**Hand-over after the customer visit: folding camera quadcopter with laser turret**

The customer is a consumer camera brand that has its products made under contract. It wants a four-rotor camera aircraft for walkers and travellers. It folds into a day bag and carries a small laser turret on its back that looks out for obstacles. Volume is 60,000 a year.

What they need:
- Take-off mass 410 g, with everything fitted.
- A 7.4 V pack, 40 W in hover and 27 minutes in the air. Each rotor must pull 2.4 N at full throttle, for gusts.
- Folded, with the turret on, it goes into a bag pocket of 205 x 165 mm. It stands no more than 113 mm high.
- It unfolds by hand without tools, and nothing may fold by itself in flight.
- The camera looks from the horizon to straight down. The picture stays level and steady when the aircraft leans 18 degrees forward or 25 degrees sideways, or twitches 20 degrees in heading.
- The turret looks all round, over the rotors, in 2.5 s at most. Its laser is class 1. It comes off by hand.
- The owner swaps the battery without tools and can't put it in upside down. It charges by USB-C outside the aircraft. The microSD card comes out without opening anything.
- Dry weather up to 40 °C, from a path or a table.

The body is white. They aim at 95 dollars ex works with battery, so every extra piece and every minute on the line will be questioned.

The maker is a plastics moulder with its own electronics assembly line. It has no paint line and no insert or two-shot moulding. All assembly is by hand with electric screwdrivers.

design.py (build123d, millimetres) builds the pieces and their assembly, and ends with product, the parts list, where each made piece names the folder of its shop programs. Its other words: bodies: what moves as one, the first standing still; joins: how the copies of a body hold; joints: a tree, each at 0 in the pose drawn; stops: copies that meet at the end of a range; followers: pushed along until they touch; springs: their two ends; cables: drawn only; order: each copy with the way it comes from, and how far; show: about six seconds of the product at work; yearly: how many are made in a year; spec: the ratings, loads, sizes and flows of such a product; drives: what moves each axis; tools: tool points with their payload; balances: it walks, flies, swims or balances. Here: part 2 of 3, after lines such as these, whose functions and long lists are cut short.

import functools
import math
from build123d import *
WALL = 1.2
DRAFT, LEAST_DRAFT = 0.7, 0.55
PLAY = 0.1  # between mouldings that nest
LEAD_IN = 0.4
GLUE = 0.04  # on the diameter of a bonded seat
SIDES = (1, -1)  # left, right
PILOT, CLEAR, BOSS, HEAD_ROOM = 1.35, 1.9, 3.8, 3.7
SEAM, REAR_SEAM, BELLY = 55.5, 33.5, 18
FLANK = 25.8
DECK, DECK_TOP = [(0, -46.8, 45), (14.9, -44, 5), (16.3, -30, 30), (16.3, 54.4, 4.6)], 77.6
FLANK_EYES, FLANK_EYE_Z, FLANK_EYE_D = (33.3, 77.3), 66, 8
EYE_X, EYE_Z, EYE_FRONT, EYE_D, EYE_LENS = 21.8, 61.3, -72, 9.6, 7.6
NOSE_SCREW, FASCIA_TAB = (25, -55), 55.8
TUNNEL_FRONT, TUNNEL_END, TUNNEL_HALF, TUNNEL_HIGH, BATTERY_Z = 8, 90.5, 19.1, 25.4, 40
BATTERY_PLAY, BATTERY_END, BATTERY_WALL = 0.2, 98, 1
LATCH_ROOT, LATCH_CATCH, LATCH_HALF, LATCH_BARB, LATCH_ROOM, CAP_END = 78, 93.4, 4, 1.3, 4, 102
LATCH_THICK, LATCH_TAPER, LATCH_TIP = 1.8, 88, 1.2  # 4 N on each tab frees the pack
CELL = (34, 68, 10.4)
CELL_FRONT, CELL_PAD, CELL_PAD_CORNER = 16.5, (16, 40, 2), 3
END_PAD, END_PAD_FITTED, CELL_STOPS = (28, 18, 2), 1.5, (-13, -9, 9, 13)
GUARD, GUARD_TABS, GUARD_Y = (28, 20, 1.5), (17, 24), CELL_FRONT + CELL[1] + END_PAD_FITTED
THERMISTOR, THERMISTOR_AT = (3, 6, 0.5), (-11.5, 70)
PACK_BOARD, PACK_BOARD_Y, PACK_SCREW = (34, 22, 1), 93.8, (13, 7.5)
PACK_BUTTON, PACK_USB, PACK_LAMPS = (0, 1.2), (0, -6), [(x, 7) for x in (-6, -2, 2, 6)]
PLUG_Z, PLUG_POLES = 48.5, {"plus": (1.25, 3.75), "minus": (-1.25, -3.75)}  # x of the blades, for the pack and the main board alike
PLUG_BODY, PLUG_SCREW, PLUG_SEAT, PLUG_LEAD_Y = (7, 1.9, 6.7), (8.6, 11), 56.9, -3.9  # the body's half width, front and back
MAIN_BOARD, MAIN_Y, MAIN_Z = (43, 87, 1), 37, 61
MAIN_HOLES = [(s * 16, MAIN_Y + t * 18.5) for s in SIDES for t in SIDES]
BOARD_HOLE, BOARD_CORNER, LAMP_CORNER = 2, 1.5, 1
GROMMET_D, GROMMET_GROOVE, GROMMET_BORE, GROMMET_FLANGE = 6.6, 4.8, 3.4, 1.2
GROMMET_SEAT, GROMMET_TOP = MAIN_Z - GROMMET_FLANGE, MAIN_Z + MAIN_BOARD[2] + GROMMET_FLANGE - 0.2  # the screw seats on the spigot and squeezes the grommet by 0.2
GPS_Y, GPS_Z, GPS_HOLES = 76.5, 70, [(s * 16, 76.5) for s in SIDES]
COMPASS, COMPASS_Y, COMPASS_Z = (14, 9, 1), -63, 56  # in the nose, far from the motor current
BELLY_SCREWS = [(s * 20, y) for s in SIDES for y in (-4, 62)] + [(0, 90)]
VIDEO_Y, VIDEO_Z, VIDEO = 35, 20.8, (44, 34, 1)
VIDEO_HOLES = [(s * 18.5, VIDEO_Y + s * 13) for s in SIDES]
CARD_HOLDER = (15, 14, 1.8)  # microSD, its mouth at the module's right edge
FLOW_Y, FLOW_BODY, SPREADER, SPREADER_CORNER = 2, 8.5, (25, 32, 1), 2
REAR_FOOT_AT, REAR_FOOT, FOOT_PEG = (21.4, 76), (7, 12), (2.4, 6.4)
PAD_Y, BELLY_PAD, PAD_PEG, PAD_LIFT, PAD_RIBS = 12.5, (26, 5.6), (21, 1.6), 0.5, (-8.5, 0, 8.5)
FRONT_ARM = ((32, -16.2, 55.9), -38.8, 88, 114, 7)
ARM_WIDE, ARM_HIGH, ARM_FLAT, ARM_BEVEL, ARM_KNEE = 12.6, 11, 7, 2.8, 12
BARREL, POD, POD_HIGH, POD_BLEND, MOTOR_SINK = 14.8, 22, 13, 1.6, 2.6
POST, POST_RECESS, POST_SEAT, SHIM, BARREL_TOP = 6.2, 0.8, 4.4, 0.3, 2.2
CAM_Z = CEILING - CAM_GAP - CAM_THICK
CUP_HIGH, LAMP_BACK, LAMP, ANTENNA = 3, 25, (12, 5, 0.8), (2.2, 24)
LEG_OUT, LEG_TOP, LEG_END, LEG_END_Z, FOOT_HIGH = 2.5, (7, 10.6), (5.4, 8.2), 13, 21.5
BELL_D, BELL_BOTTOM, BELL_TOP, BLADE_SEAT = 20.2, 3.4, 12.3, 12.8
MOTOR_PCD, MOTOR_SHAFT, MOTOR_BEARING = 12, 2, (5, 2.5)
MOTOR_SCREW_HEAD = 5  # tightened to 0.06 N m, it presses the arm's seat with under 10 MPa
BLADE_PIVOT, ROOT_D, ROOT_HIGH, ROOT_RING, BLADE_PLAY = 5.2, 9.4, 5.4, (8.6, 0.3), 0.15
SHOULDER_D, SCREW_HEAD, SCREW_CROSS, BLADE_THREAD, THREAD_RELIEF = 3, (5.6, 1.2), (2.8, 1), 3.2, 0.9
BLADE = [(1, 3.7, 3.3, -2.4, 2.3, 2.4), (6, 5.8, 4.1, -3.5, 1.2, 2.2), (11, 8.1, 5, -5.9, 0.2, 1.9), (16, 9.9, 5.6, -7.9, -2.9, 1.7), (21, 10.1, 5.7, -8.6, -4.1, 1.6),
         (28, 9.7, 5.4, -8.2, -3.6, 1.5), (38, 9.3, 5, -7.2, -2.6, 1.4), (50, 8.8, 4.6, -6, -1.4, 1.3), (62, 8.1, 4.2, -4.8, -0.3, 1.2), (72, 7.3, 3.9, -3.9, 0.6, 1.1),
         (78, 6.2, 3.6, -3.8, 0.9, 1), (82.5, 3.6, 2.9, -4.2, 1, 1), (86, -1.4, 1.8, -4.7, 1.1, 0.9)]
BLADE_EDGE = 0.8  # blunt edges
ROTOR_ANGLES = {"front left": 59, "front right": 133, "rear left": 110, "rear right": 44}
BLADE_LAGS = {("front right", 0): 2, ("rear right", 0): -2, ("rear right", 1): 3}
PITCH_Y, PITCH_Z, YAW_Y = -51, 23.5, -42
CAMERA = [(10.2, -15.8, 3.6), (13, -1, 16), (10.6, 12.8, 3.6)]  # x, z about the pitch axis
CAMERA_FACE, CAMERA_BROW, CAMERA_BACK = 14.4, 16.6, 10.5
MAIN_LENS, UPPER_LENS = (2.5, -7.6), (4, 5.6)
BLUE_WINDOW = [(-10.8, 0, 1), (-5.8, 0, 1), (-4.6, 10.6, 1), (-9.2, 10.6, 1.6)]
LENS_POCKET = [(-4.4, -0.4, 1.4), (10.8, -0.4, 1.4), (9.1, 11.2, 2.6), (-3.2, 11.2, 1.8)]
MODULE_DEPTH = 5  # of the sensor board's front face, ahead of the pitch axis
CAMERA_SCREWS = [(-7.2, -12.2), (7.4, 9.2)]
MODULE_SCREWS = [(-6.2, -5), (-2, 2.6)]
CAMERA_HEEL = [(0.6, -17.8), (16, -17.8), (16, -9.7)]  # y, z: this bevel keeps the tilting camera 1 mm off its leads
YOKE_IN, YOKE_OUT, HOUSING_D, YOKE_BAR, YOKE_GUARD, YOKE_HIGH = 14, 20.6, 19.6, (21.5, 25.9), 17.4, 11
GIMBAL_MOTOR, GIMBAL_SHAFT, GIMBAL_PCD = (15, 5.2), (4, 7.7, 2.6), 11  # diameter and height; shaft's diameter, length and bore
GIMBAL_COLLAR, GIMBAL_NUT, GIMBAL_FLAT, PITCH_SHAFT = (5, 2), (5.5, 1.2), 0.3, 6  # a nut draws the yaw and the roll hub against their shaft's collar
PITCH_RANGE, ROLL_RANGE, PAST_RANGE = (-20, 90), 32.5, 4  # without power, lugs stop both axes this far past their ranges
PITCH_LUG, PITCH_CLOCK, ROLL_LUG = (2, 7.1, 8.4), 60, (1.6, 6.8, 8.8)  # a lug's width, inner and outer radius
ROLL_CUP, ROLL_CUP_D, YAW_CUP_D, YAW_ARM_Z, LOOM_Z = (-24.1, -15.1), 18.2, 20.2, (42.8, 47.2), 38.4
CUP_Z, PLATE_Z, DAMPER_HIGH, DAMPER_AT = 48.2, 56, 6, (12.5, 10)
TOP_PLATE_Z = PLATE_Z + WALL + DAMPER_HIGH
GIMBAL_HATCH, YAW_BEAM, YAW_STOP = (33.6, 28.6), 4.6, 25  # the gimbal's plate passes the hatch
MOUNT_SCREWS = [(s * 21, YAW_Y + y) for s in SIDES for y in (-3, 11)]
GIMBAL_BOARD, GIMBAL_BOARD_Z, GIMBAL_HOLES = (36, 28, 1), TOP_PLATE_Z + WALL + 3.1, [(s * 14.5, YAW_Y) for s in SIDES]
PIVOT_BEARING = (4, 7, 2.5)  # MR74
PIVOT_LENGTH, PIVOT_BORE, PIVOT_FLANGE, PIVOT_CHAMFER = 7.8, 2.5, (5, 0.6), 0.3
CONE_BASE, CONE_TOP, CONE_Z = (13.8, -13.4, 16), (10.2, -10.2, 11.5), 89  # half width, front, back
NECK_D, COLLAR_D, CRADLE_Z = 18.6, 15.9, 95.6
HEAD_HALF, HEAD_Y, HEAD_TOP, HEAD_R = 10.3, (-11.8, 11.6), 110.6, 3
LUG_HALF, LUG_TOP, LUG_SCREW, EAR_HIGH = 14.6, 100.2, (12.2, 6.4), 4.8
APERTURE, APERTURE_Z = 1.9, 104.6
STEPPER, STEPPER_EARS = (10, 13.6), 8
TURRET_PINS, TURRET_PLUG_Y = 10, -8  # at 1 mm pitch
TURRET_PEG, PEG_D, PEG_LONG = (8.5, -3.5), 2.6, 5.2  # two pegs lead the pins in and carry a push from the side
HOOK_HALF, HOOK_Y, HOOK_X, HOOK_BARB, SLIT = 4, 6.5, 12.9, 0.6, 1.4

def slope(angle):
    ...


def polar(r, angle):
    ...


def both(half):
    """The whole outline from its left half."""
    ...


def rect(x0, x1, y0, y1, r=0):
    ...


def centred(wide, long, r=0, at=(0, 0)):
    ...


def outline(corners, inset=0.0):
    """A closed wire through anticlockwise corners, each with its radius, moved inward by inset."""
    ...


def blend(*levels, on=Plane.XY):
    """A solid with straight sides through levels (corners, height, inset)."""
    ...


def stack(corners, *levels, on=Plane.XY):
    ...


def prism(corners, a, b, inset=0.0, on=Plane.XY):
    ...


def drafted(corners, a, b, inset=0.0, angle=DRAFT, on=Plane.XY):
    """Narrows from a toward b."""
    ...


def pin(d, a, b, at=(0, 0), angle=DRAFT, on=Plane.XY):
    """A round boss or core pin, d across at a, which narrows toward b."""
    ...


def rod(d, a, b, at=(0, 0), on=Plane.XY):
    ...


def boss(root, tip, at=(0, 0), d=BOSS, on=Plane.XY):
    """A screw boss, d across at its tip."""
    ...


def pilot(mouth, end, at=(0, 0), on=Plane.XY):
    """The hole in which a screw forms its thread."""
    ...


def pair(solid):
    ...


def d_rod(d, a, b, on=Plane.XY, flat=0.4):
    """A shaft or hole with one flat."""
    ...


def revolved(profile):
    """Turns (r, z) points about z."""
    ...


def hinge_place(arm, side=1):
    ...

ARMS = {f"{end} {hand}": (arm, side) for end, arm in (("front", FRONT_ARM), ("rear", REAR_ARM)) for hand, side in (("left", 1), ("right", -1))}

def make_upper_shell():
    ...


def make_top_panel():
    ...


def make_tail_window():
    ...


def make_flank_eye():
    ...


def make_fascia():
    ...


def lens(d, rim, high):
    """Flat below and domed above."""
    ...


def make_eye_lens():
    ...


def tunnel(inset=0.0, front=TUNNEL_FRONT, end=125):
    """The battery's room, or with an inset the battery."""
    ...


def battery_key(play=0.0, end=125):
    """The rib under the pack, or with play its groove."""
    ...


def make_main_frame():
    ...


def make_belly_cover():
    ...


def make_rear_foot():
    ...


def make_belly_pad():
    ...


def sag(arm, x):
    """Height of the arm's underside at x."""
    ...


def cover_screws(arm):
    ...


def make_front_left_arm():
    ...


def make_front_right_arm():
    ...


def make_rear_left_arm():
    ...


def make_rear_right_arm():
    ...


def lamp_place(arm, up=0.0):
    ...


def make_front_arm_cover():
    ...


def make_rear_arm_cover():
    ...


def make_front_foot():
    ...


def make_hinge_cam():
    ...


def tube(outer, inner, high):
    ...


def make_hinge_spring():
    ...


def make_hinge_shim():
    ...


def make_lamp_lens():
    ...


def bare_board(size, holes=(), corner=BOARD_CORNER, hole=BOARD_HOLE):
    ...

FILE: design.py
def make_lamp_board():
    return bare_board(LAMP, corner=LAMP_CORNER)


# ---- Rotors

def make_motor_base():
    with BuildPart() as base:
        add(revolved([(1.6, 0), (9, 0), (9, 2.4), (8.4, 3), (3.3, 3), (3.3, 9.4), (2.5, 9.4), (2.5, 6.9), (2, 6.9), (2, 3.9), (2.5, 3.9), (2.5, 0.6), (1.6, 0.6)]))
        with BuildSketch():
            with PolarLocations(MOTOR_PCD / 2, 3):
                Circle(1)
            with PolarLocations(7.4, 3, 60):
                SlotOverall(5, 3, rotation=90)
        extrude(amount=3, mode=Mode.SUBTRACT)
    return base.part


def stator(outer, inner, z0, z1, teeth, coil):
    """Laminated teeth with a coil on each."""
    with BuildPart() as piece:
        with BuildSketch(Plane.XY.offset(z0)):
            Circle(outer / 2)
            Circle(outer / 2 - 0.6, mode=Mode.SUBTRACT)
            with PolarLocations(outer / 2, teeth, 180 / teeth):
                Rectangle(2, 0.9, mode=Mode.SUBTRACT)
            with PolarLocations((outer + inner) / 4, teeth):
                Rectangle((outer - inner) / 2 - 0.4, 1.2)
            Circle(inner / 2 + 0.7)
            Circle(inner / 2, mode=Mode.SUBTRACT)
        extrude(amount=z1 - z0)
        with BuildSketch(Plane.XY.offset(z0 - coil)):
            with PolarLocations((outer + inner) / 4 + 0.1, teeth):
                Rectangle((outer - inner) / 2 - 2, inner * 0.36)
        extrude(amount=z1 - z0 + 2 * coil)
    return piece.part


def make_motor_stator():
    return stator(16, 6.6, 4.2, 8.2, 9, 0.8)


def make_motor_bearing():
    return tube(MOTOR_BEARING[0], MOTOR_SHAFT + 0.04, MOTOR_BEARING[1])


def make_motor_bell():
    r = BELL_D / 2
    with BuildPart() as bell:
        add(revolved([(0, 0.8), (1.4, 0.8), (1.4, 1.3), (1, 1.3), (1, 9.5), (2.2, 9.5), (2.2, 10.8), (r - 0.8, 10.8), (r - 0.8, BELL_BOTTOM), (r, BELL_BOTTOM),
                      (r, BELL_TOP - 0.8), (r - 0.8, BELL_TOP), (1, BELL_TOP), (0.8, BLADE_SEAT), (0, BLADE_SEAT)]))
        with BuildSketch(Plane.XY.offset(10)) as windows:
            Circle(r - 1.7)
            Circle(2.8, mode=Mode.SUBTRACT)
            Rectangle(BELL_D, 4.4, mode=Mode.SUBTRACT)
            Rectangle(1.8, BELL_D, mode=Mode.SUBTRACT)
            fillet(windows.vertices(), 0.5)
        extrude(amount=3, mode=Mode.SUBTRACT)
        with BuildSketch(Plane.XY.offset(4)):  # twelve magnets
            with PolarLocations(r - 1.25, 12):
                Rectangle(1.2, 3.6)
        extrude(amount=4.4)
        add([rod(4.4, 9.6, BLADE_SEAT, (s * BLADE_PIVOT, 0)) for s in SIDES])
        with Locations(*[(s * BLADE_PIVOT, 0, BLADE_SEAT) for s in SIDES]):
            CounterBoreHole(1, 1.1, THREAD_RELIEF, 3.8)
    return bell.part


def camber(row, lift=0.0, edge=0.0):
    """An arc across the blade from its leading to its trailing edge."""
    x, lead_y, lead_z, trail_y, trail_z, _ = row
    middle = (x, (lead_y + trail_y) / 2, (lead_z + trail_z) / 2 + 0.055 * (lead_y - trail_y) + lift)
    return Edge.make_three_point_arc((x, lead_y, lead_z + edge), middle, (x, trail_y, trail_z + edge))


def blade_section(row):
    top, bottom = (camber(row, s * row[-1] / 2, s * max(BLADE_EDGE, row[-1] - 0.7) / 2) for s in SIDES)
    return Wire([top, Edge.make_line(top @ 1, bottom @ 1), bottom, Edge.make_line(bottom @ 0, top @ 0)])


@functools.cache
def make_blade_b():
    """Turns anticlockwise, seen from above."""
    r, top = ROOT_D / 2, ROOT_HIGH - ROOT_RING[1]
    root = [(-r, -r, r), (2.4, -r, 4), (7.6, -0.4, 2), (7.6, 2.6, 2), (2.4, r, 4), (-r, r, r)]
    with BuildPart() as blade:
        add(Solid.make_loft([blade_section(row) for row in BLADE]))
        add(stack(root, (0, 0.1), (ROOT_HIGH / 2, 0), (top - 0.2, 0.1), (top, 0.3)))
        add(pin(ROOT_RING[0], top, ROOT_HIGH, angle=30))
        with Locations((0, 0, ROOT_HIGH)):
            CounterBoreHole(SHOULDER_D / 2 + 0.08, SCREW_HEAD[0] / 2 + 0.3, SCREW_HEAD[1])
        add(pin(2.4, 0, 2.6, (4.4, 0.8), 2), mode=Mode.SUBTRACT)  # cores the root out
    return blade.part


def make_blade_a():
    return mirror(make_blade_b(), Plane.XZ)


def cross_recess(across, top, deep):
    return [prism(centred(*size), top - deep, top + 1) for size in ((across, across / 4), (across / 4, across))]


def make_blade_screw():
    """Its shoulder seats on the bell at z = 0 and leaves the blade its end play."""
    neck, r = ROOT_HIGH - SCREW_HEAD[1] + BLADE_PLAY, SCREW_HEAD[0] / 2
    top = neck + SCREW_HEAD[1]
    with BuildPart() as screw:
        add(revolved([(0, -BLADE_THREAD), (0.8, -BLADE_THREAD), (1, 0.2 - BLADE_THREAD), (1, 0), (SHOULDER_D / 2, 0), (SHOULDER_D / 2, neck), (r, neck), (r, top - 0.2), (r - 0.2, top), (0, top)]))
        add(cross_recess(SCREW_CROSS[0], top, SCREW_CROSS[1]), mode=Mode.SUBTRACT)
    return screw.part


# ---- Gimbal. Camera and yoke are built about the point where the pitch and roll axes cross.

def gimbal_holes(on, a, b, d=1.6, clock=0):
    return [rod(d, a, b, polar(GIMBAL_PCD / 2, angle - clock), on) for angle in (90, 270)]


def hub_bore(a, b, on):
    """For a gimbal motor's shaft, which enters at a through a lead-in."""
    d = GIMBAL_SHAFT[0] + GLUE
    return d_rod(d, a, b, on, GIMBAL_FLAT) + pin(d + 0.4, a, a + math.copysign(0.6, b - a), angle=45, on=on)


def make_gimbal_stator():
    """The mounting face lies on z = 0; the shaft leaves through it."""
    d, bore = GIMBAL_MOTOR[0], GIMBAL_SHAFT[0] / 2 + 0.05
    with BuildPart() as piece:
        add(revolved([(bore, 0), (d / 2, 0), (d / 2, 1.7), (3, 1.7), (3, 4.2), (bore, 4.2)]))
        add(stator(d - 3, 6, 2.3, 3.8, 9, 0.3))
        add(gimbal_holes(Plane.XY, 0, 1.7, 1.4), mode=Mode.SUBTRACT)
    return piece.part


def make_gimbal_rotor(length=GIMBAL_SHAFT[1]):
    (d, high), (shaft, _, bore), (collar, shoulder) = GIMBAL_MOTOR, GIMBAL_SHAFT, GIMBAL_COLLAR
    with BuildPart() as piece:
        add(revolved([(0, -shoulder), (collar / 2, -shoulder), (collar / 2, -PLAY), (shaft / 2, -PLAY), (shaft / 2, 4.4), (d / 2 - 1.25, 4.4), (d / 2 - 1.25, 1.9), (d / 2, 1.9), (d / 2, high), (0, high)]))
        add(d_rod(shaft, -length, -shoulder, flat=GIMBAL_FLAT))
        add([rod(bore, -length, high), pin(bore + 2 * LEAD_IN, high, high - LEAD_IN, angle=45)], mode=Mode.SUBTRACT)
    return piece.part


def make_pitch_rotor():
    """With a short, plain shaft, which lies between the camera's halves."""
    return make_gimbal_rotor(PITCH_SHAFT)


def make_gimbal_nut():
    with BuildPart() as nut:
        with BuildSketch():
            RegularPolygon(GIMBAL_NUT[0] / 2, 6, major_radius=False)
            Circle(GIMBAL_SHAFT[0] / 2, mode=Mode.SUBTRACT)
        extrude(amount=GIMBAL_NUT[1])
    return nut.part


def camera_body(way, wall=0.0):
    """The front (way = 1) or back half of the camera; with a wall, the room in it."""
    depth = (CAMERA_FACE if way > 0 else CAMERA_BACK) - wall
    bevel = 0.5 if way > 0 else 3 - 0.6 * wall
    body = stack(both(CAMERA), (-way * wall, wall), (way * (depth - bevel), wall + 0.2), (way * depth, wall + 0.2 + bevel * (way < 0 or not wall) + 0.01), on=Plane.XZ)
    return body if way > 0 else body - prism(CAMERA_HEEL, -20, 20, -wall, Plane.YZ)


def camera_pivots():
    return [d_rod(GIMBAL_SHAFT[0] + GLUE, 9, 16, Plane.YZ.rotated((-PITCH_CLOCK, 0, 0)), GIMBAL_FLAT), rod(PIVOT_BEARING[0] + GLUE, -16, -9, on=Plane.YZ)]


def pitch_lug():
    """On the camera's right side under the pivot; it runs in a slot of the yoke."""
    wide, inner, outer = PITCH_LUG
    return prism(rect(-wide, 0, -outer, -inner), -YOKE_IN - 0.6, -11, on=Plane.YZ)


def camera_posts(way):
    """Pads for the two pivots and corner posts for the two screws that close the case."""
    hubs = pair(drafted(rect(9.7, 14, -3.2, 3.2), 0, way * 16, angle=-LEAST_DRAFT, on=Plane.XZ))
    return [post & camera_body(way, WALL / 2) for post in (*hubs, *[boss(way * 16, 0, at, 5.4, Plane.XZ) for at in CAMERA_SCREWS])]


def camera_brow(wall=0.0):
    corners = both([(12.2, -1.6, 1), (10.2, 12.4, 3.4)])
    return stack(corners, (CAMERA_FACE - 1, wall), (CAMERA_BROW - 0.3, wall + 0.1), (CAMERA_BROW, wall + 0.4), on=Plane.XZ)


def make_camera_front():
    face = Plane.XZ.offset(CAMERA_FACE)
    with BuildPart() as front:
        add([camera_body(1), camera_brow(), pitch_lug()])
        add(camera_body(1, WALL), mode=Mode.SUBTRACT)
        add(drafted(LENS_POCKET, CAMERA_BROW, CAMERA_FACE - 0.1, angle=3, on=Plane.XZ), mode=Mode.SUBTRACT)
        add(prism(BLUE_WINDOW, CAMERA_BROW - 1.2, CAMERA_BROW, -PLAY, Plane.XZ), mode=Mode.SUBTRACT)
        add([rod(7.4, -2.8, -1, UPPER_LENS, face), rod(12.4, -2.6, -1, MAIN_LENS, face)])
        add([rod(d, -deep, 0, UPPER_LENS, face) for d, deep in ((6.2, 0.5), (5, 1), (3.8, 1.8), (2.2, 3))], mode=Mode.SUBTRACT)
        add([pin(12, 0, -1.8, MAIN_LENS, 42, face), rod(8.6, -3, 0, MAIN_LENS, face)], mode=Mode.SUBTRACT)
        add([*camera_posts(1), *[boss(CAMERA_FACE - 0.8, MODULE_DEPTH, at, 3.4, Plane.XZ) for at in MODULE_SCREWS]])
        add([pilot(tip, CAMERA_FACE - 2.8, at, Plane.XZ) for places, tip in ((CAMERA_SCREWS, 0), (MODULE_SCREWS, MODULE_DEPTH)) for at in places], mode=Mode.SUBTRACT)
        add(camera_pivots(), mode=Mode.SUBTRACT)
    return front.part


def camera_counterbores():
    return [pin(HEAD_ROOM - 0.2, -1.6, -CAMERA_BACK - 1, at, -0.6, Plane.XZ) for at in CAMERA_SCREWS]


def make_camera_back():
    with BuildPart() as back:
        add(camera_body(-1))
        add(camera_body(-1, WALL), mode=Mode.SUBTRACT)
        add(camera_posts(-1))
        add([*camera_counterbores(), *[rod(CLEAR, -3, 1, at, Plane.XZ) for at in CAMERA_SCREWS], *camera_pivots()], mode=Mode.SUBTRACT)
    return back.part


def make_blue_window():
    with BuildPart() as window:
        add(stack(BLUE_WINDOW, (0, 0), (1, 0), (1.3, 0.3)))
    return window.part


def make_upper_lens():
    return lens(3.7, 0.8, 1.2)


def make_camera_module():
    """Sensor board with its lens holder and lens; the board's front face lies on z = 0."""
    with BuildPart() as module:
        add(prism([(-8.6, -7.6), (-3.6, -7.6), (-3.6, -13.6), (7.8, -13.6), (8.6, 5.4), (-8.6, 5.4)], -1, 0))
        add(prism(centred(11, 11, 1, MAIN_LENS), 0, 3.5))
        add(rod(8.4, 3.5, CAMERA_FACE - MODULE_DEPTH - 1.8, MAIN_LENS))
        add(pin(7, CAMERA_FACE - MODULE_DEPTH - 1.8, CAMERA_FACE - MODULE_DEPTH - 2.2, MAIN_LENS, 75), mode=Mode.SUBTRACT)
        add([rod(CLEAR, -1, 0, at) for at in MODULE_SCREWS], mode=Mode.SUBTRACT)
    return module.part


def housing_outline():
    """A round housing that runs out into the yoke's arm: y, z."""
    r, half = HOUSING_D / 2, YOKE_HIGH / 2
    corner = [(-r, r, r), (r * slope(20), r, r), (13.6, half - 2.4, 2)]
    return [(y, -z, q) for y, z, q in corner] + corner[::-1]


def yoke_gap():
    """The room between the yoke's arms, in which the camera tilts, and the channel in the bar, whose ribs guard the leads."""
    room = lambda high, y: drafted(centred(2 * YOKE_IN - 0.6, high), -y, HOUSING_D, (y - YOKE_GUARD) * slope(0.6), -0.6, Plane.XZ)
    return room(40, YOKE_GUARD) + room(YOKE_HIGH - 2.8, YOKE_BAR[0])


def yoke_pockets():
    return pair(drafted(housing_outline(), YOKE_OUT + 1, YOKE_IN + 1, 1, on=Plane.YZ))


def yoke_wire_notches():
    return pair(drafted(rect(11, 16, -1.1, 1.1), YOKE_IN + 3.5, YOKE_OUT + 1, angle=-2, on=Plane.YZ))


def pitch_slot():
    """The lug's way through the floor of the right housing; its ends are the stops."""
    (wide, inner, outer), (up, down) = PITCH_LUG, PITCH_RANGE
    ends = [Vector(-wide, -inner).rotate(Axis.Z, up - PAST_RANGE), Vector(-wide, -outer - 1).rotate(Axis.Z, up - PAST_RANGE), Vector(0, -2 * outer), Vector(2 * outer, -outer),
            Vector(0, -outer - 1).rotate(Axis.Z, down + PAST_RANGE), Vector(0, 0)]
    ends.append(Vector(-wide, 0).rotate(Axis.Z, up - PAST_RANGE))
    ring = rod(2 * outer + 0.5, -YOKE_IN - 1, 1 - YOKE_IN, on=Plane.YZ) - rod(2 * inner - 0.5, -YOKE_IN - 1, 1 - YOKE_IN, on=Plane.YZ)
    return ring & prism([(p.X, p.Y) for p in ends], -YOKE_OUT, 0, on=Plane.YZ)


def pitch_lug_way():
    """By this step under the housing the lug enters its slot from ahead."""
    return drafted(rect(-YOKE_IN - 0.8, 1 - YOKE_IN, -HOUSING_D, 0.2 - PITCH_LUG[1]), 0, HOUSING_D, angle=-LEAST_DRAFT, on=Plane.XZ)


def make_yoke():
    (front, back), seat_end = YOKE_BAR, YOKE_IN + 1 + PIVOT_BEARING[2]
    with BuildPart() as yoke:
        add(pair(prism(housing_outline(), YOKE_IN - 0.4, YOKE_OUT, on=Plane.YZ)))
        bar = lambda half, y: (centred(2 * half, YOKE_HIGH - (y - 8) * 2 * slope(1), 1), -y, 0)
        add(blend(bar(YOKE_IN + 3.4, 8), bar(YOKE_IN + 3.2, 13), bar(YOKE_IN + 1.2, front), bar(YOKE_IN - 0.6, front + 1.6), on=Plane.XZ))
        add(drafted(rect(-ROLL_LUG[0] / 2, ROLL_LUG[0] / 2, -ROLL_LUG[2], 0), -YOKE_GUARD, -back, (YOKE_GUARD - front) * slope(DRAFT), on=Plane.XZ))  # tab for the roll stops
        add([yoke_gap(), *yoke_pockets(), *yoke_wire_notches()], mode=Mode.SUBTRACT)
        # Hub on the roll shaft, seat of the pivot bearing, holes for the pitch motor, its screwdriver and the leads
        add(pin(7, -front, -back, on=Plane.XZ))
        add(hub_bore(-back, -front, Plane.XZ), mode=Mode.SUBTRACT)
        add(boss(-YOKE_IN - 0.5, -seat_end, d=PIVOT_BEARING[1] + 2.4, on=Plane.YZ))
        add([rod(PIVOT_BEARING[1] + GLUE, -YOKE_OUT, -YOKE_IN - 1, on=Plane.YZ), rod(5.6, -YOKE_OUT, YOKE_OUT, on=Plane.YZ)], mode=Mode.SUBTRACT)
        add(pin(PIVOT_BEARING[1] + 0.5, -seat_end, 0.6 - seat_end, angle=30, on=Plane.YZ), mode=Mode.SUBTRACT)  # its lead-in
        add([*gimbal_holes(Plane.YZ, -YOKE_OUT, 1 - YOKE_IN, 2.6, PITCH_CLOCK), *gimbal_holes(Plane.YZ, YOKE_IN - 1, YOKE_OUT, clock=PITCH_CLOCK)], mode=Mode.SUBTRACT)
        add([pitch_slot(), pitch_lug_way(), *pair(prism(rect(4, 8.6, -1.3, 1.3, 1.2), -back, -front, on=Plane.XZ))], mode=Mode.SUBTRACT)
    return yoke.part


def make_yoke_cover():
    with BuildPart() as cover:
        add(stack(housing_outline(), (0, 0), (0.6, 0), (1, 0.4)))
        add(pilot_lip(housing_outline(), 1) - prism(rect(9.6, 20, -9, 9), -1, 0))  # open where the leads leave
    return cover.part


def make_pivot_bearing():
    return tube(PIVOT_BEARING[1], PIVOT_BEARING[0] + 0.02, PIVOT_BEARING[2])


def make_pivot_sleeve():
    r, (flange, thick) = PIVOT_BEARING[0] / 2, PIVOT_FLANGE
    return revolved([(PIVOT_BORE / 2, -PIVOT_LENGTH), (r - PIVOT_CHAMFER, -PIVOT_LENGTH), (r, PIVOT_CHAMFER - PIVOT_LENGTH), (r, 0), (flange / 2, 0), (flange / 2, thick), (PIVOT_BORE / 2, thick)])


def yaw_arm_outline():
    """The roll motor's cup and the upright above it: x, z."""
    r, top = ROLL_CUP_D / 2, YAW_ARM_Z[1] + 0.4
    return both([(r, PITCH_Z - r, r), (r, PITCH_Z + r * slope(22.5), r), (5, PITCH_Z + r * slope(22.5) + r - 5, 3), (5, top, 1.4)])


def yaw_arm_room(wall):
    return drafted(yaw_arm_outline(), -ROLL_CUP[1] - 1, -ROLL_CUP[0] - wall, wall, on=Plane.XZ)


def yaw_shaft_hole():
    return hub_bore(YAW_ARM_Z[1], YAW_ARM_Z[0], Plane.XY.shift_origin((0, YAW_Y, 0)))


def yaw_beam_core():
    low, top = YAW_ARM_Z
    return drafted(rect(WALL - YAW_BEAM, YAW_BEAM - WALL, low + 1.1, top - 1.1, 0.4), -ROLL_CUP[0] - 1.5, -YAW_Y - 4, angle=LEAST_DRAFT, on=Plane.XZ)


def make_yaw_arm():
    (front, back), (low, top), (wide, inner, outer) = ROLL_CUP, YAW_ARM_Z, ROLL_LUG
    axis = Plane.XZ.shift_origin((0, 0, PITCH_Z))
    with BuildPart() as arm:
        add(drafted(yaw_arm_outline(), -back, -front, on=Plane.XZ))
        beam = stack(rect(-YAW_BEAM, YAW_BEAM, low, top, 1), (-front - 0.5, -0.15), (-YAW_Y - 3, 0), (3 - YAW_Y, 0), (4.2 - YAW_Y, 0.03), on=Plane.XZ)
        add(beam & prism(rect(-4.8, 4.8, YAW_Y - 4.2, 0, 4), 40, 50))
        lug = drafted(rect(wide / 2 - 0.04, wide / 2 + 1.6, -outer, -inner), -front - 0.5, 2 - front, on=Plane.XZ)
        add(pair(lug.rotate(Axis.Y, -ROLL_RANGE - PAST_RANGE).translate((0, 0, PITCH_Z))))  # the roll stops
        add([yaw_arm_room(1), yaw_beam_core()], mode=Mode.SUBTRACT)
        add([rod(5.6, -back, -front, on=axis), *gimbal_holes(axis, -back, -front), rod(3.2, -back, -front, (0, LOOM_Z), Plane.XZ)], mode=Mode.SUBTRACT)
        add(yaw_shaft_hole(), mode=Mode.SUBTRACT)
    return arm.part


def make_yaw_arm_cover():
    with BuildPart() as cover:
        add([stack(yaw_arm_outline(), (0, 0), (0.6, 0), (1, 0.4)), pilot_lip(yaw_arm_outline(), 1)])
    return cover.part


def damper_spots():
    return [(s * DAMPER_AT[0], t * DAMPER_AT[1]) for s in SIDES for t in SIDES]


def gimbal_cup(wall=0.0):
    return pin(YAW_CUP_D - 2 * wall, PLATE_Z + 0.6 + 2 * wall, CUP_Z + wall)


def make_gimbal_plate():
    with BuildPart() as plate:
        with BuildSketch(Plane.XY.offset(PLATE_Z)):
            Circle(YAW_CUP_D / 2 + 1.3)
            for x, y in damper_spots()[:2]:
                SlotCenterPoint((0, 0), (x, y), 7.4)
            with Locations(*damper_spots()):
                Circle(1.7, mode=Mode.SUBTRACT)
        extrude(amount=WALL)
        add(gimbal_cup())
        lug = drafted(rect(YAW_BEAM - PLAY, YAW_BEAM + 1.6, 3.2, 5.8), CUP_Z + 0.5, CUP_Z - 2.8)
        add(pair(lug.rotate(Axis.Z, -YAW_STOP)))  # without power the yaw arm stops here, and its wires can't be wound up
        add([gimbal_cup(1), rod(5.6, CUP_Z, PLATE_Z), *gimbal_holes(Plane.XY, CUP_Z, PLATE_Z)], mode=Mode.SUBTRACT)
    return plate.part


def make_gimbal_bridge():
    holes = [(x, y - YAW_Y) for x, y in MOUNT_SCREWS]
    posts = [(x, y - YAW_Y) for x, y in GIMBAL_HOLES]
    with BuildPart() as bridge:
        with BuildSketch():
            add(Face(outline(both([(16.5, -14, 3), (24, -5, 3), (24, 14.5, 3)]))))
            RectangleRounded(17, 19, 5, mode=Mode.SUBTRACT)
            with Locations(*damper_spots()):
                Circle(1.7, mode=Mode.SUBTRACT)
            with Locations(*holes):
                Circle(CLEAR / 2, mode=Mode.SUBTRACT)
        extrude(amount=WALL)
        add([boss(WALL / 2, GIMBAL_BOARD_Z - TOP_PLATE_Z, at) for at in posts])
        add([pilot(GIMBAL_BOARD_Z - TOP_PLATE_Z, 0, at) for at in posts], mode=Mode.SUBTRACT)
    return bridge.part


def make_damper():
    with BuildPart() as damper:
        with BuildSketch(Plane.XZ):
            with BuildLine():
                Polyline((2.4, 0), (1.7, 0), (1.7, -WALL), (2.6, -WALL), (2, -WALL - 1), (0.8, -WALL - 1), (0.8, DAMPER_HIGH + WALL + 1), (2, DAMPER_HIGH + WALL + 1),
                         (2.6, DAMPER_HIGH + WALL), (1.7, DAMPER_HIGH + WALL), (1.7, DAMPER_HIGH), (2.4, DAMPER_HIGH))
                ThreePointArc((2.4, DAMPER_HIGH), (3.5, DAMPER_HIGH / 2), (2.4, 0))
            make_face()
        revolve(axis=Axis.Z)
    return damper.part


# ---- Turret

def cone_body(wall=0.0):
    plan = lambda half, front, back: [(-half, front, half - 0.1), (half, front, half - 0.1), (half, back, 3), (-half, back, 3)]
    return blend((plan(*CONE_BASE), DECK_TOP - wall, wall), (plan(*CONE_BASE), DECK_TOP + 1, wall + 0.05), (plan(*CONE_TOP), CONE_Z - wall, 0.7 * wall))


def latch_slits():
    return [s for y in (HOOK_Y - HOOK_HALF - SLIT, HOOK_Y + HOOK_HALF) for s in pair(drafted(rect(9.4, 16, y, y + SLIT), DECK_TOP - 5, CONE_Z - 1.8, angle=LEAST_DRAFT))]


def collar_bore():
    return pin(COLLAR_D - 2, CONE_Z - 3, CONE_Z + 3, angle=LEAST_DRAFT)


def make_turret_base():
    x, low = CONE_BASE[0], DECK_TOP - WALL
    lean = (CONE_BASE[0] - CONE_TOP[0]) / (CONE_Z - DECK_TOP - 1)
    with BuildPart() as base:
        add(cone_body())
        for z, half in ((80.6, 0.6), (82.8, 2.6), (85, 3.6)):  # a dot and two grip ribs on each latch pad
            out = x - (z - DECK_TOP - 1) * lean + 0.5
            add(pair(prism(rect(out - 1, out, HOOK_Y - half, HOOK_Y + half, 0.3), z - 1.8, z)))
        add(cone_body(WALL), mode=Mode.SUBTRACT)
        add(pin(COLLAR_D, CONE_Z - 0.5, CONE_Z + 3, angle=LEAST_DRAFT))  # the neck's journal
        add(collar_bore(), mode=Mode.SUBTRACT)
        hook = [(HOOK_X - WALL + 0.1, DECK_TOP + 4.5), (HOOK_X - WALL, low - 2), (HOOK_X - 0.3, low - 2), (HOOK_X + HOOK_BARB, low - 0.4), (HOOK_X + HOOK_BARB, low - 0.15),
                (HOOK_X, low - 0.15), (HOOK_X, DECK_TOP + 1.5)]
        add(pair(prism(hook, -HOOK_Y - HOOK_HALF, HOOK_HALF - HOOK_Y, on=Plane.XZ)))
        add(latch_slits(), mode=Mode.SUBTRACT)
    return base.part


def make_turret_floor():
    half, front, back = CONE_BASE
    with BuildPart() as floor:
        add(prism([(-half, front, half - 0.1), (half, front, half - 0.1), (half, back, 3), (-half, back, 3)], DECK_TOP, DECK_TOP + 1, WALL + 0.08))
        add(pair(prism(rect(HOOK_X - WALL - HOOK_BARB - 0.3, half, HOOK_Y - HOOK_HALF - 0.8, HOOK_Y + HOOK_HALF + 0.8), DECK_TOP, DECK_TOP + 1)), mode=Mode.SUBTRACT)
        add(pair(revolved([(0, 0), (0, -PEG_LONG), (0.7, -PEG_LONG), (PEG_D / 2 - 0.04, 2 - PEG_LONG), (PEG_D / 2, 0)]).translate((*TURRET_PEG, DECK_TOP))))
        add(pair(boss(DECK_TOP + 0.5, DECK_TOP + 4.6, (STEPPER_EARS, 0), 3.4)))
        add(pair(pilot(DECK_TOP + 4.6, DECK_TOP, (STEPPER_EARS, 0))), mode=Mode.SUBTRACT)
        add(prism(centred(TURRET_PINS, 2, at=(0, TURRET_PLUG_Y)), DECK_TOP, DECK_TOP + 1, -PLAY), mode=Mode.SUBTRACT)
    return floor.part


def make_stepper_case():
    with BuildPart() as case:
        add(rod(STEPPER[0], 0, STEPPER[1]))
        with BuildSketch(Plane.XY.offset(3.6)):
            SlotCenterToCenter(2 * STEPPER_EARS, 3.6)
            with GridLocations(2 * STEPPER_EARS, 0, 2, 1):
                Circle(CLEAR / 2, mode=Mode.SUBTRACT)
        extrude(amount=0.6)
        add(rod(3.06, STEPPER[1] - 4, STEPPER[1]), mode=Mode.SUBTRACT)
    return case.part

def make_stepper_shaft():
    with BuildPart() as shaft:
        add([rod(3, STEPPER[1] - 4, STEPPER[1] + 0.6), d_rod(3, STEPPER[1] + 0.6, CRADLE_Z + WALL - DECK_TOP - 1)])
    return shaft.part


def make_turret_cradle():
    (front, back), floor = HEAD_Y, CRADLE_Z + WALL
    side, out = HEAD_HALF + 0.15, HEAD_HALF + 1.45
    with BuildPart() as cradle:
        add(drafted(both([(out, front, 0.6), (out, -5.5, 1), (LUG_HALF, -1.5, 1), (LUG_HALF, 9, 1), (out, 9), (out, back, 0.6)]), CRADLE_Z, LUG_TOP))
        add(pair(drafted(rect(side - 0.5, out, front, front + 3.4), CRADLE_Z, LUG_TOP + 3.4, 0.02)))  # cheeks beside the window
        add(drafted(rect(-side, side, front - 2, back + 2), floor, HEAD_TOP, angle=-DRAFT), mode=Mode.SUBTRACT)
        add(pin(NECK_D + 0.1, CRADLE_Z + 0.5, CONE_Z + PLAY))
        add(pin(COLLAR_D + 0.3, CONE_Z, CRADLE_Z, angle=LEAST_DRAFT), mode=Mode.SUBTRACT)
        add(boss(CRADLE_Z + 0.5, CRADLE_Z - 2.4, d=5.6))
        add([d_rod(3 + GLUE, CONE_Z, floor), rod(3.2, CRADLE_Z - 1, floor, (0, 5.6))], mode=Mode.SUBTRACT)
        add([*pair(rod(CLEAR, CRADLE_Z, LUG_TOP, LUG_SCREW)), *pair(pin(2.2, LUG_TOP, floor, (LUG_SCREW[0], 1.6)))], mode=Mode.SUBTRACT)
    return cradle.part


def head_body(wall=0.0):
    low, lean = CRADLE_Z + WALL - 2 * wall, (HEAD_TOP - CRADLE_Z) * slope(DRAFT)
    with BuildPart() as body:
        add(prism(both([(HEAD_HALF, low - wall), (HEAD_HALF - lean, HEAD_TOP, HEAD_R)]), -HEAD_Y[1] - 1, 14, wall, Plane.XZ))
        add(drafted(rect(-20, 20, HEAD_Y[0] + WALL - 4 * wall, HEAD_Y[1]), low - 1, HEAD_TOP + 1, wall), mode=Mode.INTERSECT)
    return body.part


def make_turret_head():
    (x, y), top = LUG_SCREW, LUG_TOP + EAR_HIGH
    with BuildPart() as head:
        add(head_body())
        add(pair(prism([(y - 2.4, LUG_TOP), (y + 2.4, LUG_TOP), (y + 2.3, top, 2), (y - 2.3, top, 2)], HEAD_HALF - 0.8, x + 1.8, on=Plane.YZ)))  # ears
        add(head_body(WALL), mode=Mode.SUBTRACT)
        add(pair(pilot(LUG_TOP, top - 0.9, LUG_SCREW)), mode=Mode.SUBTRACT)
    return head.part


def pilot_lip(corners, wall):
    """Stands under a cover, and locates it inside a rim of this wall."""
    return stack(corners, (0.1, wall + 0.05), (-0.5, wall + 0.07), (-0.8, wall + 0.25)) - drafted(corners, -1, 0, wall + 0.8, 3)


def make_turret_window():
    low, lean = CRADLE_Z + WALL, (HEAD_TOP - CRADLE_Z) * slope(DRAFT)
    face = both([(HEAD_HALF, low + PLAY, 2), (HEAD_HALF - lean, HEAD_TOP, HEAD_R)])
    with BuildPart() as window:
        add(stack(face, (0, 0), (WALL - 0.3, 0), (WALL, 0.3)))
        add(drafted(face, WALL, WALL - 0.2, 0.8, 30), mode=Mode.SUBTRACT)  # the face lies behind its rim
        add(pilot_lip(face, WALL))
        add([rod(3.2, 0, WALL, (s * APERTURE, APERTURE_Z)) for s in SIDES], mode=Mode.SUBTRACT)
    return window.part


def make_ranger():
    """Time-of-flight module: emitter and receiver lenses on a small board; it bears on the window at z = 0."""
    with BuildPart() as ranger:
        add([prism(centred(14, 8.6, 1), -4.2, -3.2), prism(centred(9, 5, 0.5), -3.2, 0)])
        add([rod(3, 0, 0.9, (s * APERTURE, 0)) for s in SIDES])
    return ranger.part


def turret_pin_spots():
    return [(k - (TURRET_PINS - 1) / 2, 0) for k in range(TURRET_PINS)]


def turret_pins(long):
    return [rod(0.4, -long, 0, at) for at in turret_pin_spots()]


def make_turret_plug():
    with BuildPart() as plug:
        add([prism(centred(TURRET_PINS, 2), 0, 2.5), *turret_pins(3)])
    return plug.part


def make_turret_socket():
    with BuildPart() as socket:
        add([prism(centred(TURRET_PINS + 1, 3), -WALL, 0), prism(centred(TURRET_PINS + 3, 4.6), -4.4, -WALL)])
        add([*turret_pins(3.4), *[pin(0.85, 0, -0.4, at, 30) for at in turret_pin_spots()]], mode=Mode.SUBTRACT)
    return socket.part


# ---- Battery

def battery_half(y):
    """Half the case's width at y."""
    return TUNNEL_HALF - BATTERY_PLAY + (y - TUNNEL_FRONT) * slope(LEAST_DRAFT)


def latch_slots():
    return [drafted(rect(-25, 25, z, z + 1), -LATCH_ROOT, -CAP_END - 5, angle=-LEAST_DRAFT, on=Plane.XZ) for z in (BATTERY_Z - LATCH_HALF - 1, BATTERY_Z + LATCH_HALF)]


def socket_recess(play=0.0):
    """The socket's flange lies outside the end wall, which takes the plug's push."""
    front = TUNNEL_FRONT + BATTERY_PLAY
    return prism(centred(14, 5.6, 0.5, (0, PLUG_Z)), -front - 1, -front, -play, Plane.XZ)


def latch_strip():
    """Thickens the left tongue, and ahead of it guides the cells."""
    front, x = TUNNEL_FRONT + BATTERY_PLAY + BATTERY_WALL / 2, battery_half
    plan = [(x(front) - LATCH_THICK, front), (x(front) - 0.5, front), (x(LATCH_CATCH) - 0.5, LATCH_CATCH), (x(LATCH_CATCH) - LATCH_TIP, LATCH_CATCH), (x(LATCH_TAPER) - LATCH_THICK, LATCH_TAPER)]
    return prism(plan, 0, 2 * BATTERY_Z) & drafted(centred(50, 2 * LATCH_HALF, at=(0, BATTERY_Z)), -front, -CAP_END, (front - LATCH_ROOT - 3) * slope(LEAST_DRAFT), LEAST_DRAFT, Plane.XZ)


def make_battery_case():
    front, x = TUNNEL_FRONT + BATTERY_PLAY, battery_half(LATCH_CATCH)
    latch = [(x - 0.8, LATCH_CATCH - 3), (x - 0.1, LATCH_CATCH - 3), (x + LATCH_BARB, LATCH_CATCH - 0.4), (x + LATCH_BARB, LATCH_CATCH), (x - 0.1, LATCH_CATCH),
             (x - 0.2, CAP_END + 1), (x - LATCH_TIP + 0.1, CAP_END + 1), (x - LATCH_TIP, LATCH_CATCH)]
    with BuildPart() as case:
        add(tunnel(BATTERY_PLAY, front, BATTERY_END))
        chamfer(case.faces().sort_by(Axis.Y)[0].edges(), LEAD_IN)
        add(battery_key(end=BATTERY_END))
        add(tunnel(BATTERY_PLAY + BATTERY_WALL, front + BATTERY_WALL, CAP_END), mode=Mode.SUBTRACT)
        add(pair(latch_strip()))
        add(latch_slots(), mode=Mode.SUBTRACT)
        add(pair(prism(latch, BATTERY_Z - LATCH_HALF + 0.5, BATTERY_Z + LATCH_HALF - 0.5)))
        low = BATTERY_Z - TUNNEL_HIGH / 2 + BATTERY_PLAY + BATTERY_WALL / 2  # ribs that stop the cells short of the socket
        add([drafted(rect(at - WALL / 2, at + WALL / 2, low, BATTERY_Z + END_PAD[1] / 2), -front - 0.5, END_PAD_FITTED - CELL_FRONT, on=Plane.XZ) for at in CELL_STOPS])
        add(prism(rect(-9, 9, PLUG_Z - 3.9, 2 * BATTERY_Z - low), -front - 2, -front - 0.5, on=Plane.XZ))
        add([socket_recess(PLAY / 2), prism(centred(11, 5, 0.5, (0, PLUG_Z)), -front - 2, -front, on=Plane.XZ)], mode=Mode.SUBTRACT)
    return case.part


def pack_spots(places):
    return [(x, BATTERY_Z + z) for x, z in places]


def cap_body(wall=0.0):
    grow = (BATTERY_END - TUNNEL_FRONT) * slope(LEAST_DRAFT) - BATTERY_PLAY
    x, z, notch = TUNNEL_HALF + grow, TUNNEL_HIGH / 2 + grow, LATCH_HALF + 1
    corners = both([(x, -z, 3), (x, -notch), (x - LATCH_ROOM, -notch), (x - LATCH_ROOM, notch), (x, notch), (x, z, 3)])
    return stack([(a, BATTERY_Z + b, *r) for a, b, *r in corners], (wall - BATTERY_END, wall), (wall - CAP_END + 0.8, wall + 0.1), (wall - CAP_END, wall + 0.1 + 0.8 * (not wall)), on=Plane.XZ)


def make_battery_cap():
    screws = pack_spots([(s * PACK_SCREW[0], s * PACK_SCREW[1]) for s in SIDES])
    inner = TUNNEL_HIGH / 2 + battery_half(BATTERY_END) - TUNNEL_HALF - BATTERY_WALL
    with BuildPart() as cap:
        add(cap_body())
        add(cap_body(WALL), mode=Mode.SUBTRACT)
        for s in SIDES:  # tongues that locate the cap in the case, melt in as its weld and back the cell guard
            add(drafted(rect(-9, 9, *sorted(BATTERY_Z + s * z for z in (inner - WALL, inner + 0.06))), WALL / 2 - CAP_END, -GUARD_Y - GUARD[2], on=Plane.XZ))
        add([boss(0.6 - CAP_END, -PACK_BOARD_Y - PACK_BOARD[2], at, on=Plane.XZ) for at in screws])
        add([pilot(-PACK_BOARD_Y - PACK_BOARD[2], WALL - CAP_END, at, Plane.XZ) for at in screws], mode=Mode.SUBTRACT)
        with BuildSketch(Plane.XZ.offset(-CAP_END)):
            with Locations(*pack_spots([PACK_BUTTON])):
                Circle(2.1)
            with Locations(*pack_spots(PACK_LAMPS)):
                Circle(0.7)
            with Locations(*pack_spots([PACK_USB])):
                RectangleRounded(9.6, 4.9, 0.9)  # USB-C receptacle
        extrude(amount=WALL, mode=Mode.SUBTRACT)
    return cap.part


def make_cell():
    with BuildPart() as cell:
        Box(*CELL, align=(Align.CENTER, Align.MIN, Align.MIN))
        fillet(cell.edges().filter_by(Axis.Y), 2)
    return cell.part


def foam_pad(size):
    with BuildPart() as pad:
        with BuildSketch():
            RectangleRounded(*size[:2], CELL_PAD_CORNER)
        extrude(amount=size[2])
    return pad.part


def make_cell_pad():
    return foam_pad(CELL_PAD)


def make_end_pad():
    return foam_pad(END_PAD)


def guard_outline():
    """Its tabs rest on the cap's tongues; the straps pass its corners and sides."""
    (x, y), (tab_x, tab_y) = ((a / 2, b / 2) for a, b in (GUARD[:2], GUARD_TABS))
    return both([(tab_x, -tab_y, 0.8), (tab_x, -y, 0.8), (x, -y, 2), (x, y, 2), (tab_x, y, 0.8), (tab_x, tab_y, 0.8)])


def make_cell_guard():
    with BuildPart() as guard:
        add(prism(guard_outline(), 0, GUARD[2]))
    return guard.part


def make_cell_thermistor():
    with BuildPart() as thermistor:
        add(prism(centred(*THERMISTOR[:2], 1), 0, THERMISTOR[2]))
    return thermistor.part


def blade_spots():
    return [(x, PLUG_Z) for blades in PLUG_POLES.values() for x in blades]


def make_battery_socket():
    front = TUNNEL_FRONT + BATTERY_PLAY
    with BuildPart() as socket:
        add([socket_recess(), prism(centred(10.9, 4.9, 0.5, (0, PLUG_Z)), -front - 6.5, -front - 1, on=Plane.XZ)])
        add([stack(centred(0.6, 3.2, at=at), (-front, -0.5), (-front - 0.9, 0), (-front - 5.5, 0), on=Plane.XZ) for at in blade_spots()], mode=Mode.SUBTRACT)
    return socket.part


def make_battery_plug():
    """Connector with two ears and four blades."""
    (half, front, back), (x, y) = PLUG_BODY, PLUG_SCREW
    with BuildPart() as plug:
        add(prism(rect(-half, half, front, back), PLUG_Z - 3, PLUG_SEAT + 1))
        add(pair(prism(rect(x - 3.4, x + 2, front + 1.5, y + 2, 1.8), PLUG_SEAT, PLUG_SEAT + 1)))
        add(pair(rod(CLEAR, PLUG_SEAT, PLUG_SEAT + 1, PLUG_SCREW)), mode=Mode.SUBTRACT)
        add([blend((centred(0.6, 3, at=at), -back, 0), (centred(0.6, 3, at=at), -back - 5.6, 0), (centred(0.2, 2, at=at), -back - 6.6, 0), on=Plane.XZ) for at in blade_spots()])
    return plug.part


# ---- Boards, modules and screws

def make_main_board():
    return bare_board(MAIN_BOARD, [(x, y - MAIN_Y) for x, y in MAIN_HOLES], hole=GROMMET_GROOVE)


def make_gimbal_board():
    return bare_board(GIMBAL_BOARD, [(x, y - YAW_Y) for x, y in GIMBAL_HOLES])


def make_battery_board():
    return bare_board(PACK_BOARD, [(s * PACK_SCREW[0], -s * PACK_SCREW[1]) for s in SIDES])


def make_board_damper():
    """A grommet that stays in the board's hole."""
    bore, groove, r, low, high = GROMMET_BORE / 2, GROMMET_GROOVE / 2, GROMMET_D / 2, GROMMET_FLANGE, GROMMET_FLANGE + MAIN_BOARD[2]
    return revolved([(bore, 0), (r - 0.4, 0), (r, 0.4), (r, low), (groove, low), (groove, high), (r, high), (r, high + low - 0.4), (r - 0.4, high + low), (bore, high + low)])


def make_compass_module():
    with BuildPart() as compass:
        add([bare_board(COMPASS, corner=0.5), prism(centred(3, 3), 1, 1.9)])
    return compass.part


def make_gps_module():
    with BuildPart() as gps:
        add(bare_board((38, 22, 1), [(x, y - GPS_Y) for x, y in GPS_HOLES]))
        add([prism(centred(18, 18, 1.5), 1, 4), prism(centred(16, 13), -2, 0)])  # ceramic patch, receiver's can
    return gps.part


def make_video_module():
    with BuildPart() as video:
        add(bare_board(VIDEO, [(x, y - VIDEO_Y) for x, y in VIDEO_HOLES]))
        long, wide, high = CARD_HOLDER
        add([prism(centred(24, 28), -2, 0), prism(centred(long, wide, at=((long - VIDEO[0]) / 2, 0)), 1, 1 + high)])  # shield can, card holder
    return video.part


def make_heat_spreader():
    with BuildPart() as plate:
        with BuildSketch():
            RectangleRounded(*SPREADER[:2], SPREADER_CORNER)
        extrude(amount=SPREADER[2])
    return plate.part


def make_flow_module():
    with BuildPart() as flow:
        add([rod(6, -WALL, 0), prism(centred(FLOW_BODY, FLOW_BODY), 0, 3.5), prism(centred(16, 11, 1), 3.5, 4.5)])
    return flow.part


def make_antenna():
    return revolved([(0, 0), (ANTENNA[0] / 2, 0), (ANTENNA[0] / 2, ANTENNA[1]), (0, ANTENNA[1])])


@functools.cache
def make_tapping_screw(length, washer=0):
    head = [(washer / 2, 0), (washer / 2, 0.4), (1.6, 0.4)] if washer else [(1.6, 0)]
    with BuildPart() as screw:
        add(revolved([(0, -length), (0.15, -length), (0.85, 1.36 - length), (0.85, 0), *head, (1.6, 0.8), (1.1, 1.4), (0, 1.4)]))
        add(cross_recess(1.8, 1.4, 0.7), mode=Mode.SUBTRACT)
    return screw.part


def make_machine_screw(d, length, head, high):
    with BuildPart() as screw:
        add(revolved([(0, -length), (0.38 * d, -length), (d / 2, 0.12 * d - length), (d / 2, 0), (head / 2, 0), (head / 2, 0.45 * high), (0.3 * head, high), (0, high)]))
        add(cross_recess(head / 2, high, high / 2), mode=Mode.SUBTRACT)
    return screw.part


# ---- Where things stand

def facing(origin, normal, x_dir=None):
    """A place whose z points along normal."""
    return Plane(origin, x_dir or ((0, 1, 0) if normal[0] else (1, 0, 0)), normal).location


UP, DOWN, AHEAD, ASTERN, LEFT, RIGHT = (0, 0, 1), (0, 0, -1), (0, -1, 0), (0, 1, 0), (1, 0, 0), (-1, 0, 0)
HINGES = {name: hinge_place(arm, side) for name, (arm, side) in ARMS.items()}
MOTORS = {name: HINGES[name] * Pos(arm[3], 0, POD_HIGH - MOTOR_SINK - arm[4]) for name, (arm, _) in ARMS.items()}
BELLS = {name: Location(place.position, (0, 0, ROTOR_ANGLES[name])) for name, place in MOTORS.items()}
BLADES = {(name, k): place * Rot(0, 0, 180 * k) * Pos(BLADE_PIVOT, 0, BLADE_SEAT) * Rot(0, 0, BLADE_LAGS.get((name, k), 0)) for name, place in BELLS.items() for k in (0, 1)}
CLOCKWISE = ("front left", "rear right")
FRONT = [name for name in ARMS if name.startswith("front")]
REAR = [name for name in ARMS if name.startswith("rear")]
PIVOT = Pos(0, PITCH_Y, PITCH_Z)
CAMERA_PLANE = PIVOT * Plane.XZ.location
GIMBAL_MOTORS = {"yaw": Pos(0, YAW_Y, CUP_Z + 1), "roll": facing((0, ROLL_CUP[0] + 1, PITCH_Z), ASTERN, RIGHT), "pitch": facing((YOKE_IN + 1, PITCH_Y, PITCH_Z), LEFT) * Rot(0, 0, -PITCH_CLOCK)}
GIMBAL_FLOORS = {(name, s): 1 for name in ("yaw", "roll") for s in SIDES} | {("pitch", s): 1.3 - (YOKE_GUARD - s * polar(GIMBAL_PCD / 2, PITCH_CLOCK)[1] - 1) * slope(0.6) for s in SIDES}
TURNED_OVER = Rot(180, 0, 0)

if __name__ == "__main__":
    screw_5, screw_6, motor_screw, gimbal_screw = make_tapping_screw(5), make_tapping_screw(6), make_machine_screw(2, 4, MOTOR_SCREW_HEAD, 1), make_machine_screw(1.4, 2.5, 2.4, 0.6)
    flank_eye, eye_lens, front_cover, rear_cover, front_foot, rear_foot = make_flank_eye(), make_eye_lens(), make_front_arm_cover(), make_rear_arm_cover(), make_front_foot(), make_rear_foot()
    cam, spring, shim, lamp_lens, lamp_board, antenna = make_hinge_cam(), make_hinge_spring(), make_hinge_shim(), make_lamp_lens(), make_lamp_board(), make_antenna()
    base, windings, bearing, bell, blade_a, blade_b, blade_screw = make_motor_base(), make_motor_stator(), make_motor_bearing(), make_motor_bell(), make_blade_a(), make_blade_b(), make_blade_screw()
    gimbal_stator, gimbal_rotor, yoke_cover, damper, board_damper, cell = make_gimbal_stator(), make_gimbal_rotor(), make_yoke_cover(), make_damper(), make_board_damper(), make_cell()
    assembly = Compound(children=[
        Location() * make_main_frame(),  # Main frame-1
        Location() * make_upper_shell(),  # Upper shell-1
        Location() * make_top_panel(),  # Top panel-1
        Location() * make_tail_window(),  # Tail window-1
        *[facing((s * (FLANK - 0.2), y, FLANK_EYE_Z), (s, 0, 0)) * flank_eye for s in SIDES for y in FLANK_EYES],  # Flank eye
        Location() * make_fascia(),  # Fascia-1
        *[facing((s * EYE_X, EYE_FRONT + 1.3, EYE_Z), AHEAD) * eye_lens for s in SIDES],  # Eye lens
        Location() * make_belly_cover(),  # Belly cover-1
        *[Pos(s * REAR_FOOT_AT[0], REAR_FOOT_AT[1]) * rear_foot for s in SIDES],  # Rear foot
        Pos(0, PAD_Y, PAD_LIFT) * make_belly_pad(),  # Belly pad-1
        *[place * Pos(0, 0, POST_SEAT) * TURNED_OVER * make_tapping_screw(10) for place in HINGES.values()],  # Hinge screw
        *[facing((s * NOSE_SCREW[0], NOSE_SCREW[1], FASCIA_TAB - 1.4), DOWN) * make_tapping_screw(8) for s in SIDES],  # Nose screw
        *[facing((*at, BELLY), DOWN) * screw_5 for at in BELLY_SCREWS],  # Belly screw
        HINGES["front left"] * make_front_left_arm(),  # Front left arm-1
        HINGES["front right"] * make_front_right_arm(),  # Front right arm-1
        HINGES["rear left"] * make_rear_left_arm(),  # Rear left arm-1
        HINGES["rear right"] * make_rear_right_arm(),  # Rear right arm-1
        *[HINGES[name] * front_cover for name in FRONT],  # Front arm cover
        *[HINGES[name] * rear_cover for name in REAR],  # Rear arm cover
        *[HINGES[name] * Pos(FRONT_ARM[3] + LEG_OUT, 0, -FRONT_ARM[0][2]) * front_foot for name in FRONT],  # Front foot
        *[HINGES[name] * Pos(FRONT_ARM[3] + LEG_OUT, 0, LEG_END_Z + 1 - FRONT_ARM[0][2]) * antenna for name in FRONT],  # Antenna
        *[HINGES[name] * Pos(x, 0, sag(arm, x) + CUP_HIGH - WALL) * TURNED_OVER * screw_5 for name, (arm, _) in ARMS.items() for x in cover_screws(arm)],  # Cover screw
        *[place * Pos(0, 0, CAM_Z) * cam for place in HINGES.values()],  # Hinge cam
        *[place * Pos(0, 0, WALL) * spring for place in HINGES.values()],  # Hinge spring
        *[place * Pos(0, 0, -SHIM) * shim for place in HINGES.values()],  # Hinge shim
        *[HINGES[name] * lamp_place(arm) * lamp_lens for name, (arm, _) in ARMS.items()],  # Lamp lens
        *[HINGES[name] * lamp_place(arm, ARM_HIGH - WALL) * TURNED_OVER * lamp_board for name, (arm, _) in ARMS.items()],  # Lamp board
        *[place * base for place in MOTORS.values()],  # Motor base
        *[place * windings for place in MOTORS.values()],  # Motor stator
        *[place * Pos(0, 0, z) * bearing for place in MOTORS.values() for z in (1.4, 6.9)],  # Motor bearing
        *[place * bell for place in BELLS.values()],  # Motor bell
        *[place * Pos(*polar(MOTOR_PCD / 2, 120 * k), -WALL) * TURNED_OVER * motor_screw for place in MOTORS.values() for k in range(3)],  # Motor screw
        *[place * blade_a for (name, _), place in BLADES.items() if name in CLOCKWISE],  # Blade A
        *[place * blade_b for (name, _), place in BLADES.items() if name not in CLOCKWISE],  # Blade B
        *[place * blade_screw for place in BLADES.values()],  # Blade screw
        Pos(0, YAW_Y, TOP_PLATE_Z) * make_gimbal_bridge(),  # Gimbal bridge-1
        *[Pos(*at, TOP_PLATE_Z + WALL) * screw_6 for at in MOUNT_SCREWS],  # Bridge screw
        *[Pos(x, YAW_Y + y, PLATE_Z + WALL) * damper for x, y in damper_spots()],  # Damper
        Pos(0, YAW_Y) * make_gimbal_plate(),  # Gimbal plate-1
        *[place * gimbal_stator for place in GIMBAL_MOTORS.values()],  # Gimbal stator
        *[GIMBAL_MOTORS[name] * gimbal_rotor for name in ("yaw", "roll")],  # Gimbal rotor
        GIMBAL_MOTORS["pitch"] * make_pitch_rotor(),  # Pitch rotor-1
        *[place * Pos(0, s * GIMBAL_PCD / 2, -GIMBAL_FLOORS[name, s]) * TURNED_OVER * gimbal_screw for name, place in GIMBAL_MOTORS.items() for s in SIDES],  # Gimbal screw
        *[GIMBAL_MOTORS[name] * Pos(0, 0, PLAY - GIMBAL_SHAFT[1]) * make_gimbal_nut() for name in ("yaw", "roll")],  # Gimbal nut
        Location() * make_yaw_arm(),  # Yaw arm-1
        facing((0, ROLL_CUP[1], 0), ASTERN, RIGHT) * make_yaw_arm_cover(),  # Yaw arm cover-1
        PIVOT * make_yoke(),  # Yoke-1
        *[PIVOT * facing((s * YOKE_OUT, 0, 0), (s, 0, 0)) * yoke_cover for s in SIDES],  # Yoke cover
        PIVOT * facing((-YOKE_IN - 1, 0, 0), RIGHT) * make_pivot_bearing(),  # Pivot bearing-1
        PIVOT * facing((-YOKE_IN - 1 - PIVOT_BEARING[2], 0, 0), RIGHT) * make_pivot_sleeve(),  # Pivot sleeve-1
        PIVOT * make_camera_front(),  # Camera front-1
        PIVOT * make_camera_back(),  # Camera back-1
        CAMERA_PLANE * Pos(0, 0, CAMERA_BROW - 1.2) * make_blue_window(),  # Blue window-1
        CAMERA_PLANE * Pos(*UPPER_LENS, CAMERA_FACE - 1.8) * make_upper_lens(),  # Upper lens-1
        CAMERA_PLANE * Pos(0, 0, MODULE_DEPTH) * make_camera_module(),  # Camera module-1
        *[CAMERA_PLANE * Pos(*at, z) * TURNED_OVER * screw_5 for places, z in ((MODULE_SCREWS, MODULE_DEPTH - 1), (CAMERA_SCREWS, -1.6)) for at in places],  # Camera screw
        Location() * make_turret_base(),  # Turret base-1
        Location() * make_turret_floor(),  # Turret floor-1
        Pos(0, 0, DECK_TOP + 1) * make_stepper_case(),  # Turret motor-1
        Pos(0, 0, DECK_TOP + 1) * make_stepper_shaft(),  # Turret shaft-1
        Location() * make_turret_cradle(),  # Turret cradle-1
        Location() * make_turret_head(),  # Turret head-1
        facing((0, HEAD_Y[0] + WALL, 0), AHEAD) * make_turret_window(),  # Turret window-1
        facing((0, HEAD_Y[0] + WALL, APERTURE_Z), AHEAD) * make_ranger(),  # Ranger-1
        *[Pos(s * STEPPER_EARS, 0, DECK_TOP + 5.2) * make_tapping_screw(4) for s in SIDES],  # Stepper screw
        *[facing((s * LUG_SCREW[0], LUG_SCREW[1], CRADLE_Z), DOWN) * make_tapping_screw(8) for s in SIDES],  # Head screw
        Pos(0, TURRET_PLUG_Y, DECK_TOP) * make_turret_plug(),  # Turret plug-1
        Pos(0, TURRET_PLUG_Y, DECK_TOP) * make_turret_socket(),  # Turret socket-1
        Pos(0, MAIN_Y, MAIN_Z) * make_main_board(),  # Main board-1
        *[Pos(*at, GROMMET_SEAT) * board_damper for at in MAIN_HOLES],  # Board damper
